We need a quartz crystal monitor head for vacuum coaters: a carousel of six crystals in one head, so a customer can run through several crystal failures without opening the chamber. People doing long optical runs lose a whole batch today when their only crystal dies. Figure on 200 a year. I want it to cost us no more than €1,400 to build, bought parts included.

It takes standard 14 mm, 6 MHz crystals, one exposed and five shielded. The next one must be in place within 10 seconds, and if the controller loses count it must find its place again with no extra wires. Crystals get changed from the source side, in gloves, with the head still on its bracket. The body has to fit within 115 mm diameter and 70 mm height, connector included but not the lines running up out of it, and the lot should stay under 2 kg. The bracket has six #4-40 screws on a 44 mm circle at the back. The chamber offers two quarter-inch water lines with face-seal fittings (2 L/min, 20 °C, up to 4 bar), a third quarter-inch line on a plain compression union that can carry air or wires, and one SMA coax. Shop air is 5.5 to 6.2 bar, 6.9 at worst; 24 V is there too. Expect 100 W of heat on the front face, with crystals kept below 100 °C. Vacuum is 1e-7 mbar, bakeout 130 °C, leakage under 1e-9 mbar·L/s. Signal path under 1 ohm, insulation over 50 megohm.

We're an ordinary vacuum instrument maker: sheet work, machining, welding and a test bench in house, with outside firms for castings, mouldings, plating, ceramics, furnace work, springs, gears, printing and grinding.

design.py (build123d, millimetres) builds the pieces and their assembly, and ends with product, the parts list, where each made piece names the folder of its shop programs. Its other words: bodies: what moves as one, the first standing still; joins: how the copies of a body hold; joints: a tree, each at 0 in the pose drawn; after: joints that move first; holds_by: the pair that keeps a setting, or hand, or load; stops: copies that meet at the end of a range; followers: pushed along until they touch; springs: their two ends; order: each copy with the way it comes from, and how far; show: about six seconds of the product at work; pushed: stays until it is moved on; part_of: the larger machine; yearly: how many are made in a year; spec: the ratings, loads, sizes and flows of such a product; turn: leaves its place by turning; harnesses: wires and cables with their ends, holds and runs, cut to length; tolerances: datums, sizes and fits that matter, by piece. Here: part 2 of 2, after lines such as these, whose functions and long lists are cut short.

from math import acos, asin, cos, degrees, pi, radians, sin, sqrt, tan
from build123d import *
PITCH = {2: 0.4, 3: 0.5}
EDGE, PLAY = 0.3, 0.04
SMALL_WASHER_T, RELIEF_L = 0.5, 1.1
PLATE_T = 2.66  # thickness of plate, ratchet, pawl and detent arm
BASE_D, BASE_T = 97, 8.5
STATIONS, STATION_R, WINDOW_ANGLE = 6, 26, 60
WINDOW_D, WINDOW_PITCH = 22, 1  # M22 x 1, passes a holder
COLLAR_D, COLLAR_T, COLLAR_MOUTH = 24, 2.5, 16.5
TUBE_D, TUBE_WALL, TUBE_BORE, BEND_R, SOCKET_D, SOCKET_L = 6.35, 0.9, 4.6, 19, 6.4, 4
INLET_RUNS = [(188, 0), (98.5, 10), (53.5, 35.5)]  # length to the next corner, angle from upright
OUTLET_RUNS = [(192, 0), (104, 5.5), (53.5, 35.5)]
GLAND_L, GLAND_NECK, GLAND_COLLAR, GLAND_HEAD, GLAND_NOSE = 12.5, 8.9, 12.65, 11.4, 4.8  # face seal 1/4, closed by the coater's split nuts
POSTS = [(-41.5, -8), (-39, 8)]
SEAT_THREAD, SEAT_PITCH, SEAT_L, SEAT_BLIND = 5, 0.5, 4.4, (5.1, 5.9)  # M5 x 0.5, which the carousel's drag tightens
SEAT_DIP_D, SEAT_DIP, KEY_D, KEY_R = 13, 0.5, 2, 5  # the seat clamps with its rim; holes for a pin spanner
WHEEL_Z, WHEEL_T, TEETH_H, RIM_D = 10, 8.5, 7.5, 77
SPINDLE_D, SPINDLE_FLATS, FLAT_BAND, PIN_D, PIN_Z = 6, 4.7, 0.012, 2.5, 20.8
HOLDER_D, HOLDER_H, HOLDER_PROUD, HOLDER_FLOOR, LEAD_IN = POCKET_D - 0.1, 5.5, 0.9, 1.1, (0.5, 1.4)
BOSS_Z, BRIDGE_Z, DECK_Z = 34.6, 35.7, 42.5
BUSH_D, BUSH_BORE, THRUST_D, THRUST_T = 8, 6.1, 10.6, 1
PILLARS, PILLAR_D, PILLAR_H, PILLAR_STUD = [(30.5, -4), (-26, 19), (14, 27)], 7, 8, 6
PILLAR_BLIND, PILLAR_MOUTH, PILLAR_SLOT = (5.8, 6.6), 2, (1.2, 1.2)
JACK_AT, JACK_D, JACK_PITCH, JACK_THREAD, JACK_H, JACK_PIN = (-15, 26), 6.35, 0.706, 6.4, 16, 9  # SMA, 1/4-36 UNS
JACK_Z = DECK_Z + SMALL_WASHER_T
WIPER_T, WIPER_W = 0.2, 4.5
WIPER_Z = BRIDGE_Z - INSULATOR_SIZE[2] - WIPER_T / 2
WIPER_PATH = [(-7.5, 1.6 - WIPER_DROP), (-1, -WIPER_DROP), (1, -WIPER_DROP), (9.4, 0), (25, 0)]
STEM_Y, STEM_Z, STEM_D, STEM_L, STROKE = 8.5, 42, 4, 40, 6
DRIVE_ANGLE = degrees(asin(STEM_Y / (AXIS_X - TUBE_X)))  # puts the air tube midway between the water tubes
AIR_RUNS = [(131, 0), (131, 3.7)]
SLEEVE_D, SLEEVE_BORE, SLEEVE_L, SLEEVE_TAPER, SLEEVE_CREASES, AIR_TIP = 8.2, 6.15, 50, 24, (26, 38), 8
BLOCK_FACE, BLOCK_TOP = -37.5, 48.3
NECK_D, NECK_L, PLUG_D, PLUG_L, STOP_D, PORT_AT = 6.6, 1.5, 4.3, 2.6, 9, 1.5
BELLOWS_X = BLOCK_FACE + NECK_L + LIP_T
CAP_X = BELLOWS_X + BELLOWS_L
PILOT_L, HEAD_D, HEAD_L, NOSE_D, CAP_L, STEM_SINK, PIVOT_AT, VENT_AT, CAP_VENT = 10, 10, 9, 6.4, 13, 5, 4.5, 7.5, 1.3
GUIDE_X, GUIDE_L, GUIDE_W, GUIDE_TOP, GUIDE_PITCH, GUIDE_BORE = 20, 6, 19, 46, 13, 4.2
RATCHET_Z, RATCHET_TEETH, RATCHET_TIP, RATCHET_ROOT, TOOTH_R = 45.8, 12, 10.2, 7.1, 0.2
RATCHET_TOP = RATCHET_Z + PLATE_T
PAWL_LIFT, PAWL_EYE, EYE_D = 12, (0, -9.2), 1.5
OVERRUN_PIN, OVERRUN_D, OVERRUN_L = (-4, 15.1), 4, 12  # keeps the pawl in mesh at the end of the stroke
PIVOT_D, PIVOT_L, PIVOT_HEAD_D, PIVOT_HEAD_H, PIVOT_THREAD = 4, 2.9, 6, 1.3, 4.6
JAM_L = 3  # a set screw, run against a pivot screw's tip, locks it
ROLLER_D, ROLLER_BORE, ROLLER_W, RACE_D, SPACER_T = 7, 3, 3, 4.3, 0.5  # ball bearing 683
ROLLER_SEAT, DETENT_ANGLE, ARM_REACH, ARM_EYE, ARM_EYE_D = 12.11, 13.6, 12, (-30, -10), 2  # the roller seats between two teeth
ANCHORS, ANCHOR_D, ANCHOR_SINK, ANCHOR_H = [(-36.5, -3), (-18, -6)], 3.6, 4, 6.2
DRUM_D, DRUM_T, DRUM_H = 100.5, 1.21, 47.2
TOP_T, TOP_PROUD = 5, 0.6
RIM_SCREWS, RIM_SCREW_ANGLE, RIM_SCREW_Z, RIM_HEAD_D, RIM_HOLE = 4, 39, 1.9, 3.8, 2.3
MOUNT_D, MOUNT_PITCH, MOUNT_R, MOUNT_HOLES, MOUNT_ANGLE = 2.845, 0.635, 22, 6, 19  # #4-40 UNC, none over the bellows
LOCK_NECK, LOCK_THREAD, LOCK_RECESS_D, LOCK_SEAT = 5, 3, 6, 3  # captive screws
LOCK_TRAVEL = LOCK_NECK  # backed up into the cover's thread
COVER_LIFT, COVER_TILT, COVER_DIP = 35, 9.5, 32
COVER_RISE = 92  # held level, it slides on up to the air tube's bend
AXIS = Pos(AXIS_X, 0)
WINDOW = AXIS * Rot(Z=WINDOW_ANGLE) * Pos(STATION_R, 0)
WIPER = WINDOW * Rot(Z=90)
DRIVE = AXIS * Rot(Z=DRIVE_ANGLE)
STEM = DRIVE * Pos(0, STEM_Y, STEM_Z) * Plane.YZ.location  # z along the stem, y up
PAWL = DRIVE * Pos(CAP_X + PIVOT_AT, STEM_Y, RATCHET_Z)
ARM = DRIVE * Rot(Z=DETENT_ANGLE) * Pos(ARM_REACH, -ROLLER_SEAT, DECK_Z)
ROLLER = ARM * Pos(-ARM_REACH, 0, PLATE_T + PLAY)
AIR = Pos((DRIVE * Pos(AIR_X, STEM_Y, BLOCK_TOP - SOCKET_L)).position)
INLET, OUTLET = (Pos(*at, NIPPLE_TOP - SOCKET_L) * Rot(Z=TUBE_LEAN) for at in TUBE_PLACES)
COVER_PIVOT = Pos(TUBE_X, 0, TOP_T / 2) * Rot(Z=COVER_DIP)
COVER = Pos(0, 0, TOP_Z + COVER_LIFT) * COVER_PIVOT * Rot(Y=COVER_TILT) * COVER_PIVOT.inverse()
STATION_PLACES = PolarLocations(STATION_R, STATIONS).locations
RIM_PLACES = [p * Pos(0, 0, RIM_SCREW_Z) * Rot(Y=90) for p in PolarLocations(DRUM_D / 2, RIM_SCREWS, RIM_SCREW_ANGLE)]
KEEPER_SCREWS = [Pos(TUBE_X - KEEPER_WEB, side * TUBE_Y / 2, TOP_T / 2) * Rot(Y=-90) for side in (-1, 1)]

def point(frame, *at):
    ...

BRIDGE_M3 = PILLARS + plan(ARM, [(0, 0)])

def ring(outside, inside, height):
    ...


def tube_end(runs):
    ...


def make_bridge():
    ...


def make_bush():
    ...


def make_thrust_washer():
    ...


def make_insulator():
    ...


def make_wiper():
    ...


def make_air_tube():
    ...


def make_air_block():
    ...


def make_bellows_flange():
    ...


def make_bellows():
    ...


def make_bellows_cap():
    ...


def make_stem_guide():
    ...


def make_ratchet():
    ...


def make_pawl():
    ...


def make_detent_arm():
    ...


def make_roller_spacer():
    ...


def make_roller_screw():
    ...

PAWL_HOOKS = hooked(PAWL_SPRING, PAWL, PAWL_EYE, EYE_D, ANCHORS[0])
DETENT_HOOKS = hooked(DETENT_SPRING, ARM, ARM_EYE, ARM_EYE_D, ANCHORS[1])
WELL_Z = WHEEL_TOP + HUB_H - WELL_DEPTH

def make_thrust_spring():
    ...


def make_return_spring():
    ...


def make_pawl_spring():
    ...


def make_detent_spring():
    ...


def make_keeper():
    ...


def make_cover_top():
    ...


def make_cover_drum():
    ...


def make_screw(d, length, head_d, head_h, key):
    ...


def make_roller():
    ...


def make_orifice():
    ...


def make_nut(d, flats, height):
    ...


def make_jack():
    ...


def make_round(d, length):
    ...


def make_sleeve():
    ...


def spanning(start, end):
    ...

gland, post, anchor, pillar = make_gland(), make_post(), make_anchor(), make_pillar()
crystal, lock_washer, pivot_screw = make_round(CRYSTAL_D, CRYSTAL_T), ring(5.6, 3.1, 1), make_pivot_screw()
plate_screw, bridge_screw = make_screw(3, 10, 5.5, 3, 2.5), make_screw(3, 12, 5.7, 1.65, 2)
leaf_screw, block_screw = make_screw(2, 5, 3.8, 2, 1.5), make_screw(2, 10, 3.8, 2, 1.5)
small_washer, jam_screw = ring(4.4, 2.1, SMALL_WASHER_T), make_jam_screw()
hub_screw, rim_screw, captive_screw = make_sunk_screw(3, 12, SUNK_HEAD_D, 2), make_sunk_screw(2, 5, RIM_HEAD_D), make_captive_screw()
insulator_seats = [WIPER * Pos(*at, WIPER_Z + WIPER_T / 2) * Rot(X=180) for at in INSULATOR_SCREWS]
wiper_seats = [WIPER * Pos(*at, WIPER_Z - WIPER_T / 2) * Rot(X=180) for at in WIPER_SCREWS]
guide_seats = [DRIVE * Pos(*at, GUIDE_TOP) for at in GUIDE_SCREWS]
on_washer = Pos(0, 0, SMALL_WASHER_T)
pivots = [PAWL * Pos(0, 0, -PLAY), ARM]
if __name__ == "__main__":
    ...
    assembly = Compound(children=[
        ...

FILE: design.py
        AXIS * Pos(0, 0, WELL_Z) * make_thrust_spring(),  # Thrust spring-1
        AXIS * Pos(0, 0, BOSS_Z - 2 * THRUST_T) * make_thrust_washer(),  # Thrust washer-1
        AXIS * Pos(0, 0, BOSS_Z) * make_bush(),  # Bush-1
        Pos(0, 0, 0) * make_bridge(),  # Bridge-1
        *[Pos(*at, BLOCK_TOP) * bridge_screw for at in POSTS],  # Bridge screw
        *[Pos(*at, DECK_Z) * pillar for at in PILLARS],  # Pillar
        Pos(*JACK_AT, DECK_Z) * ring(10.2, 6.5, SMALL_WASHER_T),  # Socket washer-1
        Pos(*JACK_AT, JACK_Z) * make_jack(),  # Signal socket-1
        WIPER * Pos(0, 0, WIPER_Z + WIPER_T / 2) * make_insulator(),  # Insulator-1
        *[at * on_washer * block_screw for at in insulator_seats],  # Block screw
        WIPER * Pos(0, 0, WIPER_Z) * make_wiper(),  # Wiper-1
        *[at * on_washer * leaf_screw for at in wiper_seats],  # Leaf screw
        DRIVE * make_air_block(),  # Air block-1
        AIR * make_air_tube(),  # Air tube-1
        AIR * tube_end(AIR_RUNS) * make_orifice(),  # Orifice-1
        AIR * tube_end(AIR_RUNS) * Pos(0, 0, -AIR_TIP - SLEEVE_L) * make_sleeve(),  # Sleeve-1
        STEM * Pos(0, 0, BELLOWS_X) * make_bellows_flange(),  # Bellows flange-1
        STEM * Pos(0, 0, BELLOWS_X) * make_bellows(),  # Bellows-1
        STEM * Pos(0, 0, CAP_X) * make_bellows_cap(),  # Bellows cap-1
        STEM * Pos(0, 0, CAP_X + CAP_L - STEM_SINK) * make_round(STEM_D, STEM_L),  # Stem-1
        STEM * Pos(0, 0, CAP_X + CAP_L) * make_return_spring(),  # Return spring-1
        DRIVE * make_stem_guide(),  # Stem guide-1
        *[at * on_washer * block_screw for at in guide_seats],  # Block screw
        DRIVE * Pos(0, 0, RATCHET_Z) * make_ratchet(),  # Ratchet-1
        AXIS * Pos(0, 0, RATCHET_TOP) * ring(7, 3.2, 0.6),  # Washer-1
        AXIS * Pos(0, 0, RATCHET_TOP + 0.6) * make_screw(3, 6, 5.7, 1.65, 2),  # Ratchet screw-1
        PAWL * make_pawl(),  # Pawl-1
        DRIVE * Pos(*OVERRUN_PIN, RATCHET_TOP - OVERRUN_L) * make_round(OVERRUN_D, OVERRUN_L),  # Overrun pin-1
        ARM * Pos(0, 0, PLAY) * make_detent_arm(),  # Detent arm-1
        ROLLER * make_roller_spacer(),  # Roller spacer-1
        ROLLER * Pos(0, 0, SPACER_T) * make_roller(),  # Roller-1
        ROLLER * Pos(0, 0, SPACER_T) * ring(RACE_D, ROLLER_BORE, ROLLER_W),  # Roller inner ring-1
        ROLLER * make_roller_screw(),  # Roller screw-1
        *[at * pivot_screw for at in pivots],  # Pivot screw
        *[at * Pos(0, 0, -PIVOT_THREAD - JAM_L) * Rot(X=180) * jam_screw for at in pivots],  # Jam screw
        ROLLER * Pos(0, 0, -PLATE_T) * Rot(X=180) * make_nut(3, 5.5, 1.5),  # Jam nut-1
        *[DRIVE * Pos(*at, DECK_Z) * anchor for at in ANCHORS],  # Anchor
        spanning(*PAWL_HOOKS) * make_pawl_spring(),  # Pawl spring-1
        spanning(*DETENT_HOOKS) * make_detent_spring(),  # Detent spring-1
        COVER * make_cover_top(),  # Cover top-1
        COVER * make_keeper(),  # Keeper-1
        *[COVER * at * block_screw for at in KEEPER_SCREWS],  # Block screw
        COVER * make_cover_drum(),  # Cover drum-1
        *[COVER * at * Rot(Z=45) * rim_screw for at in RIM_PLACES],  # Rim screw
        *[COVER * Pos(*at, LOCK_SEAT + LOCK_TRAVEL) * captive_screw for at in PILLARS],  # Captive screw
    ])


def copies(name, count, first=1):
    return [f"{name}-{k}" for k in range(first, first + count)]


def way(frame, x=0, y=0, z=1):
    return tuple(Vector(point(frame, x, y, z)) - frame.position)


def put(names, side=(0, 0, 1), travel=30):
    return {"put": [names] if isinstance(names, str) else names, "from": side, "travel": travel}


def thread(male, d, pitch, z0, z1, at=Pos()):
    return {"male": male, "d": d, "pitch": pitch, "from": point(at, 0, 0, z0), "to": point(at, 0, 0, z1)}


def made(material, finish, *names, **more):
    return {name: {"folder": name.lower().replace(" ", "_"), "material": material, "finish": finish, "threads": THREADS.get(name, []), **more}
            for name in names}


UP, DOWN, STEEL = (0, 0, 1), (0, 0, -1), "stainless steel"
STEP = 360 / RATCHET_TEETH  # two air pulses bring up the next crystal
EACH = range(1, STATIONS + 1)
LOCKED = -360 * LOCK_TRAVEL / PITCH[3]
LOCKS = [f"lock {k + 1}" for k in range(len(PILLARS))]
CLOSED = {"cover.turn": -COVER_TILT, "cover.slide": -COVER_LIFT}
INLET_END, OUTLET_END, AIR_END = INLET * tube_end(INLET_RUNS), OUTLET * tube_end(OUTLET_RUNS), AIR * tube_end(AIR_RUNS)
DRUM_SWING = COVER * Rot(Z=COVER_DIP) * Pos(120, 0)  # the drum comes up level over the base, then swings onto the top
DRUM_LEVEL = (DRUM_SWING * Rot(Y=-COVER_TILT) * DRUM_SWING.inverse() * COVER).position
# One air pulse: the pawl pushes a tooth on, then rides back over the next and drops in behind it
PULSE = [{"move": {"stroke": STROKE}, "seconds": 0.9}, {"move": {"stroke": 1.2, "pawl": 7.5}, "seconds": 0.5},
         {"move": {"stroke": 0, "pawl": 0}, "seconds": 0.2}]
THREADS = {
    "Base": [thread(False, WINDOW_D, WINDOW_PITCH, COLLAR_T, BASE_T, WINDOW),
             thread(False, SEAT_THREAD, SEAT_PITCH, BASE_T - SEAT_BLIND[0], BASE_T - SEAT_DIP, AXIS)],
    "Aperture collar": [thread(True, WINDOW_D, WINDOW_PITCH, COLLAR_T + 2 * WINDOW_PITCH, BASE_T)],
    "Ball seat": [thread(True, SEAT_THREAD, SEAT_PITCH, -SEAT_L, -SEAT_DIP - RELIEF_L)],
    "Pillar": [thread(True, 3, PITCH[3], -PILLAR_STUD, -RELIEF_L), thread(False, 3, PITCH[3], PILLAR_H - PILLAR_BLIND[0], PILLAR_H - PILLAR_MOUTH)],
    "Roller screw": [thread(True, 3, PITCH[3], -PIVOT_THREAD, SPACER_T)],
    "Pivot screw": [thread(True, 3, PITCH[3], -PIVOT_THREAD, -RELIEF_L)],
    "Bridge": [thread(False, 3, PITCH[3], BRIDGE_Z, DECK_Z, Pos(*at)) for at in BRIDGE_M3],
    "Detent arm": [thread(False, 3, PITCH[3], 0, PLATE_T, Pos(-ARM_REACH, 0))],
    "Bellows cap": [thread(False, 3, PITCH[3], -HEAD_D / 2, RATCHET_Z - PLAY - STEM_Z, Pos(0, 0, PIVOT_AT) * Rot(X=-90))],
}

product = {
    "name": "Carousel quartz crystal sensor head",
    "yearly": 200,
    "pieces": {
        **made("stainless steel 304L", STEEL, "Base", "Channel lid", "Inlet tube", "Outlet tube", "Air tube", "Post", "Air block"),
        **made("stainless steel 316L", STEEL, "Gland", "Bellows flange"),
        **made("stainless steel 17-4PH", STEEL, "Bellows"),
        **made("stainless steel 17-4PH", STEEL, "Bellows cap", "Spindle", "Pivot screw", "Roller screw"),  # bar as sold, aged to H1025
        **made("stainless steel 304", STEEL, "Wheel", "Hub", "Plate", "Holder", "Bridge", "Roller spacer",
               "Anchor", "Thrust spring", "Return spring", "Pawl spring", "Detent spring", "Cover top", "Keeper", "Cover drum"),
        **made("stainless steel 304", "silver", "Button", "Aperture collar"),  # silver keeps the collar's thread from galling
        **made("stainless spring steel 301", STEEL, "Snap ring", flexible=True),
        **made("copper OFHC", "gold", "Contact rivet", set=True),
        **made("stainless steel 440C", STEEL, "Ratchet", "Pawl"),
        **made("phosphor bronze", "bronze", "Ball seat", "Detent arm", "Pillar"),
        **made("PEEK", "#b9a88a plastic", "Bush", "Insulator", "Stem guide"),
        **made("PTFE", "white plastic", "Thrust washer"),
        **made("ceramic Al2O3", "white ceramic", "Retainer", "Crystal retainer"),
        **made("beryllium copper", "gold", "Crystal spring", "Button spring", "Wiper", flexible=True),  # mill-hardened C17200
        **made("beryllium copper", "silver", "Finger ring", flexible=True),  # mill-hardened C17510, 240 W/mK
        "Pocket spring": {"bought": "canted coil spring, coil 2 mm, wire 0.2, cut 57 long, beryllium copper, silver plated",
                          "material": "beryllium copper", "finish": "silver", "grams": 0.25},
        **dict.fromkeys(("Roller", "Roller inner ring"), {"bought": "BEARING 683 dry film, for vacuum", "material": "stainless steel 440C", "finish": STEEL}),
        "Orifice": {"bought": "press-in orifice 1/8 inch, 0.2 mm", "material": "stainless steel 304", "finish": STEEL, "grams": 0.16},
        "Crystal": {"bought": "AT-cut quartz monitor crystal 14 mm, 6 MHz, gold electrodes", "material": "quartz glass", "finish": "gold", "grams": 0.12},
        "Signal socket": {"bought": "SMA screw-in jack 50 ohm, stainless, PTFE, solder pin", "finish": STEEL, "grams": 4,
                          "threads": [thread(True, JACK_D, JACK_PITCH, 0, -JACK_THREAD)]},
        "Sleeve": {"bought": "FKM push-on sleeve for 1/4 inch tube, 50 long", "material": "rubber FKM", "finish": "black rubber", "grams": 2},
        "Socket washer": {"bought": "internal tooth lock washer 1/4 inch, stainless", "finish": STEEL, "grams": 0.15},
        "Captive screw": {"bought": "slotted captive screw M3 x 8, A2, vented", "finish": STEEL, "grams": 0.7,
                          "threads": [thread(True, 3, PITCH[3], -LOCK_NECK, -LOCK_NECK - LOCK_THREAD)]},
        "Rim screw": {"bought": "slotted countersunk screw ISO 2009 M2 x 5, A2, vented", "finish": STEEL, "grams": 0.14,
                      "threads": [thread(True, 2, PITCH[2], -1, -5)]},
        "Lock washer": {"bought": "spring washer DIN 7980 M3, A2", "finish": STEEL, "grams": 0.1},
        "Small lock washer": {"bought": "spring washer DIN 127 M2, A2", "finish": STEEL, "grams": 0.04},
        "Washer": {"bought": "conical spring washer DIN 6796 M3, A2", "finish": STEEL, "grams": 0.14},
        "Overrun pin": {"bought": "hardened dowel pin ISO 8734 C1, 4 x 12", "material": "stainless steel 420", "finish": STEEL, "grams": 1.2},
        **{name: {"bought": standard, "material": "stainless steel 304", "finish": STEEL} for name, standard in {
            "Hub screw": "ISO10642 M3x12 with PCTFE locking pellet", "Bridge screw": "ISO7380 M3x12 vented, with PCTFE locking pellet",
            "Ratchet screw": "ISO7380 M3x6 vented", "Block screw": "ISO4762 M2x10 vented",
            "Plate screw": "ISO4762 M3x10", "Leaf screw": "ISO4762 M2x5", "Nut": "ISO4035 M2", "Jam screw": "ISO4026 M3x3",
            "Jam nut": "ISO4035 M3", "Cross pin": "ISO2338 2.5x20", "Stem": "ISO2338 4x40", "Home pin": "ISO2338 3x16"}.items()},
        "Ball": {"bought": "BALL 4", "material": "stainless steel 440C", "finish": STEEL},
    },
    "bodies": {
        "frame": ["Base-1"],
        "carousel": ["Wheel-1", "Hub-1", "Spindle-1", "Cross pin-1", "Plate-1", "Ratchet-1", "Washer-1", "Ratchet screw-1",
                     "Thrust spring-1", "Thrust washer-1", "Home pin-1", *copies("Hub screw", 3),
                     *[copy for name in ("Holder", "Crystal", "Retainer", "Button", "Crystal spring", "Nut", "Lock washer", "Plate screw",
                                         "Small lock washer", "Button spring", "Pocket spring", "Crystal retainer", "Contact rivet", "Snap ring")
                       for copy in copies(name, STATIONS)]],
        "stem": ["Bellows cap-1", "Stem-1", "Pivot screw-1", "Jam screw-1"],
        "pawl": ["Pawl-1"],
        "detent": ["Detent arm-1", "Roller screw-1", "Roller spacer-1", "Roller inner ring-1", "Jam nut-1"],
        "roller": ["Roller-1"],
        "cover": ["Cover top-1", "Keeper-1", "Cover drum-1", *copies("Block screw", 2, 5), *copies("Rim screw", RIM_SCREWS)],
        **{lock: [screw] for lock, screw in zip(LOCKS, copies("Captive screw", len(PILLARS)))},
    },
    "joins": [
        # Vacuum furnace brazes, in a jig that carries the lid and holds tubes and posts
        *[[copy, "Base-1", "braze"] for copy in ("Channel lid-1", "Inlet tube-1", "Outlet tube-1", *copies("Post", 2))],
        ["Gland-1", "Inlet tube-1", "braze"], ["Gland-2", "Outlet tube-1", "braze"],
        ["Air tube-1", "Air block-1", "braze"], ["Bellows flange-1", "Air block-1", "braze"],
        ["Bellows-1", "Bellows flange-1", "weld"],  # laser edge weld; the moving end is welded to the cap in the same way
        *[[f"{a}-{k}", f"{b}-{k}", how] for k in EACH for a, b, how in (
            ("Contact rivet", "Crystal spring", "stake"), ("Snap ring", "Holder", "snap"), ("Holder", "Pocket spring", "snap"))],
        *[[copy, "Wheel-1", "snap"] for copy in copies("Pocket spring", STATIONS)],
        ["Home pin-1", "Wheel-1", "press"], ["Orifice-1", "Air tube-1", "press"], ["Stem-1", "Bellows cap-1", "press"],
        *[["Cross pin-1", copy, "press"] for copy in ("Hub-1", "Spindle-1")],  # the plate shuts it in
        *[[copy, "Bridge-1", "press"] for copy in ("Bush-1", "Overrun pin-1", *copies("Anchor", 2))],
        ["Sleeve-1", "Air tube-1", "press"],  # grips by its stretch, and slides by hand
    ],
    "joints": [
        {"name": "stroke", "type": "slide", "on": "frame", "moves": "stem", "at": point(STEM, 0, 0, GUIDE_X), "axis": way(STEM), "range": [0, STROKE]},
        {"name": "index", "type": "hinge", "on": "frame", "moves": "carousel", "at": point(AXIS, 0, 0, BRIDGE_Z), "axis": DOWN,
         "holds_by": ["Roller-1", "Ratchet-1"]},  # turns forward only: the pawl blocks the other way
        {"name": "pawl", "type": "hinge", "on": "stem", "moves": "pawl", "at": PAWL.position, "axis": UP, "range": [0, PAWL_LIFT]},
        {"name": "detent", "type": "hinge", "on": "frame", "moves": "detent", "at": ARM.position, "axis": UP, "range": [-1, 10]},  # no outer stop
        {"name": "roller", "type": "hinge", "on": "detent", "moves": "roller", "at": point(ROLLER, 0, 0, SPACER_T + ROLLER_W / 2), "axis": UP},
        {"name": "cover", "type": "turn-slide", "on": "frame", "moves": "cover", "at": (COVER * COVER_PIVOT).position, "axis": UP,
         "about": way(Rot(Z=COVER_DIP), 0, 1, 0), "range": {"slide": [-COVER_LIFT, COVER_RISE], "turn": [-COVER_TILT, 0]},
         "after": {"cover.turn": -COVER_TILT}, "holds_by": ["Cover top-1", "Air tube-1"]},
        *[{"name": lock, "type": "screw", "on": "cover", "moves": lock, "at": point(COVER, *at, TOP_T), "axis": way(COVER),
           "pitch": PITCH[3], "range": [LOCKED, 0], "after": CLOSED} for lock, at in zip(LOCKS, PILLARS)],
    ],
    "stops": [
        {"joint": "stroke", "at": 0, "between": ["Bellows cap-1", "Bellows flange-1"]},
        {"joint": "stroke", "at": STROKE, "between": ["Bellows cap-1", "Bridge-1"]},
        *[{"joint": "pawl", "at": at, "between": ["Pawl-1", "Bellows cap-1"]} for at in (0, PAWL_LIFT)],
        {"joint": "cover.slide", "at": -COVER_LIFT, "between": ["Cover top-1", "Pillar-1"]},
        {"joint": "cover.slide", "at": COVER_RISE, "between": ["Cover top-1", "Air tube-1"]},
    ],
    "followers": [
        {"joint": "index", "between": ["Ratchet-1", "Pawl-1"], "pushed": True},
        {"joint": "detent", "between": ["Roller-1", "Ratchet-1"], "toward": -1},
    ],
    "springs": [
        {"copy": "Bellows-1", "from": ["frame", point(STEM, 0, 0, BELLOWS_X)], "to": ["stem", point(STEM, 0, 0, CAP_X)]},
        {"copy": "Return spring-1", "from": ["stem", point(STEM, 0, 0, CAP_X + CAP_L)], "to": ["frame", point(STEM, 0, 0, GUIDE_X)]},
        {"copy": "Pawl spring-1", "from": ["pawl", PAWL_HOOKS[0]], "to": ["frame", PAWL_HOOKS[1]]},
        {"copy": "Detent spring-1", "from": ["detent", DETENT_HOOKS[0]], "to": ["frame", DETENT_HOOKS[1]]},
    ],
    "harnesses": [{
        "name": "Signal lead", "after": "Leaf screw-2",
        "ends": {"wiper": {"on": "Wiper-1", "by": "solder", "at": point(WIPER, WIPER_PATH[-1][0], 0, WIPER_Z), "out": way(WIPER, 1, 0, 0)},
                 "socket": {"on": "Signal socket-1", "by": "solder", "at": (JACK_AT[0] + 0.6, JACK_AT[1], JACK_Z - JACK_PIN + 0.5), "out": (1, 0, 0)}},
        "runs": [["wiper", 20, "socket"]],
        "wires": [["XTAL", "wiper.1", "socket.1", "AWG28 PTFE white", 0.01]],
    }],
    "order": [
        {"group": "cooled base", "steps": [
            put("Base-1"), put("Channel lid-1", DOWN), put(copies("Post", 2)), put("Inlet tube-1", UP, 10),
            put("Outlet tube-1", UP, 10), put("Gland-1", way(INLET_END)), put("Gland-2", way(OUTLET_END))]},
        put("@cooled base"), put("Finger ring-1"), put("Ball seat-1"), put("Ball-1"),
        *[{"group": f"contact {k}", "steps": [put(f"Retainer-{k}"), put(f"Button spring-{k}", DOWN), put(f"Small lock washer-{k}", way(at, 1, 0, 0)),
                                              put(f"Nut-{k}", way(at, 1, 0, 0)), put(f"Button-{k}")]} for k, at in zip(EACH, STATION_PLACES)],
        *[{"group": f"riveted retainer {k}", "steps": [put(f"Crystal retainer-{k}"), put(f"Crystal spring-{k}", DOWN), put(f"Contact rivet-{k}")]}
          for k in EACH],
        *[{"group": f"loaded holder {k}", "steps": [put(f"Holder-{k}"), put(f"Crystal-{k}"), put(f"@riveted retainer {k}"), put(f"Snap ring-{k}")]}
          for k in EACH],
        {"group": "carousel", "steps": [
            put("Hub-1"), put("Spindle-1"), put("Cross pin-1", (0, 1, 0)), put("Wheel-1", DOWN), put(copies("Hub screw", 3), DOWN),
            put("Home pin-1"), put(copies("Pocket spring", STATIONS), DOWN), *[put(f"@contact {k}") for k in EACH],
            put("Plate-1", UP, 40), put(copies("Lock washer", STATIONS)), put(copies("Plate screw", STATIONS)),
            *[put(f"@loaded holder {k}", DOWN) for k in EACH],
            put("Thrust spring-1"), put("Thrust washer-1")]},
        put("@carousel", UP, 50),
        {"group": "detent", "steps": [put("Detent arm-1"), put("Roller spacer-1"), put(["Roller-1", "Roller inner ring-1"]),
                                      put("Roller screw-1"), put("Jam nut-1", DOWN)]},
        {"group": "bridge", "steps": [
            put("Bridge-1"), put("Bush-1", DOWN), put(["Overrun pin-1", *copies("Anchor", 2)]), put("Socket washer-1"), put("Signal socket-1"),
            put(copies("Pillar", len(PILLARS))), put("@detent"), put("Pivot screw-2"), put("Jam screw-2", DOWN),
            put("Insulator-1", DOWN), put(copies("Small lock washer", 2, 7), DOWN), put(copies("Block screw", 2), DOWN),
            put("Wiper-1", DOWN), put(copies("Small lock washer", 2, 9), DOWN), put(copies("Leaf screw", 2), DOWN)]},
        put("@bridge"),
        {"group": "air line", "steps": [put("Air block-1"), put("Bellows flange-1", way(STEM)), put("Air tube-1")]},
        {"group": "plunger", "steps": [put("Bellows cap-1"), put("Stem-1", way(STEM))]},
        {"group": "actuator", "steps": [
            put("@air line"), *[put(copy, way(STEM), 45) for copy in ("Bellows-1", "@plunger", "Return spring-1", "Stem guide-1")],
            put("Pawl-1"), put("Pivot screw-1"), put("Jam screw-1", DOWN), put("Orifice-1", way(AIR_END)), put("Sleeve-1", way(AIR_END), 70)]},
        put("@actuator", UP, 20), put(copies("Bridge screw", 2)), put(copies("Small lock washer", 2, 11)), put(copies("Block screw", 2, 3)),
        put("Ratchet-1"), put("Washer-1"), put("Ratchet screw-1"), put(["Pawl spring-1", "Detent spring-1"]),
        put("Aperture collar-1", DOWN),
        put("Cover top-1", way(COVER, 1, 0, 0)), put("Keeper-1", way(COVER, -1, 0, 0)), put(copies("Block screw", 2, 5), way(COVER, -1, 0, 0)),
        {"put": ["Cover drum-1"], "turn": {"at": DRUM_SWING.position, "axis": way(DRUM_SWING, 0, 1, 0), "angle": -COVER_TILT},
         "path": [(-DRUM_LEVEL.X, -DRUM_LEVEL.Y, 0), (0, 0, -DRUM_D)]},
        *[put(f"Rim screw-{k}", way(COVER * at)) for k, at in enumerate(RIM_PLACES, 1)],
        put(copies("Captive screw", len(PILLARS)), way(COVER)),
    ],
    "show": [
        *PULSE, *PULSE,
        {"move": {"cover.turn": -COVER_TILT}, "seconds": 0.7},
        {"move": {"cover.slide": -COVER_LIFT}, "seconds": 1.2},
        {"move": dict.fromkeys(LOCKS, LOCKED), "seconds": 1},
    ],
    "tolerances": {  # play between the drive flats sets the crystal off the aperture
        "Spindle": {"features": [{"at": point(Rot(Z=DRIVE_ANGLE), 0, side * SPINDLE_FLATS / 2, RATCHET_Z + 1), "place": FLAT_BAND} for side in (-1, 1)]},
        "Ratchet": {"features": [{"at": (0, side * (SPINDLE_FLATS + PLAY) / 2, 1), "place": FLAT_BAND} for side in (-1, 1)]},
        "together": [["Hub", "Spindle"]]},
    "part_of": "vacuum coater",
    "spec": {
        "mates": [["Gland-1", "face seal 1/4 gland", point(INLET_END, 0, 0, GLAND_L - SOCKET_L), way(INLET_END)],
                  ["Gland-2", "face seal 1/4 gland", point(OUTLET_END, 0, 0, GLAND_L - SOCKET_L), way(OUTLET_END)],
                  ["Air tube-1", "tube 6.35", AIR_END.position, way(AIR_END)],
                  ["Holder-2", "crystal seat", point(WINDOW, 0, 0, WHEEL_Z + HOLDER_FLOOR), UP],
                  ["Cover top-1", f"PCD {2 * MOUNT_R}"]],
        "vacuum": ["Base-1", "Wheel-1", "Bridge-1", "Bellows-1", "Cover drum-1", "Cover top-1", "Sleeve-1", "Bush-1", "Thrust washer-1",
                   "Insulator-1", "Stem guide-1"], "mbar": 1e-7, "bake_c": 130,
        "wetted": ["Gland-1", "Inlet tube-1", "Base-1", "Channel lid-1", "Outlet tube-1", "Gland-2"], "bar": 6.9,
        "range_c": [15, 130], "celsius": [15, 130],  # of the head itself
        "flows": [{"of": "water", "bar": 4, "in": point(INLET_END, 0, 0, 5), "out": point(OUTLET_END, 0, 0, 5), "bore": 4},
                  {"of": "air", "bar": 6.9, "in": point(AIR_END, 0, 0, -1), "out": point(STEM, 0, 3.2, BELLOWS_X + PORT_AT)}],
        "work": [{"drive": "stroke", "by": "fluid", "out": "index", "travel": STEP, "newtons": 50, "rated": 73}],  # 5.5 bar on the bellows
        "loads": [{"in": "Base-1", "bar": 4}, {"in": "Air tube-1", "bar": 6.9}, {"in": "Bellows-1", "bar": 6.9}],
    },
}
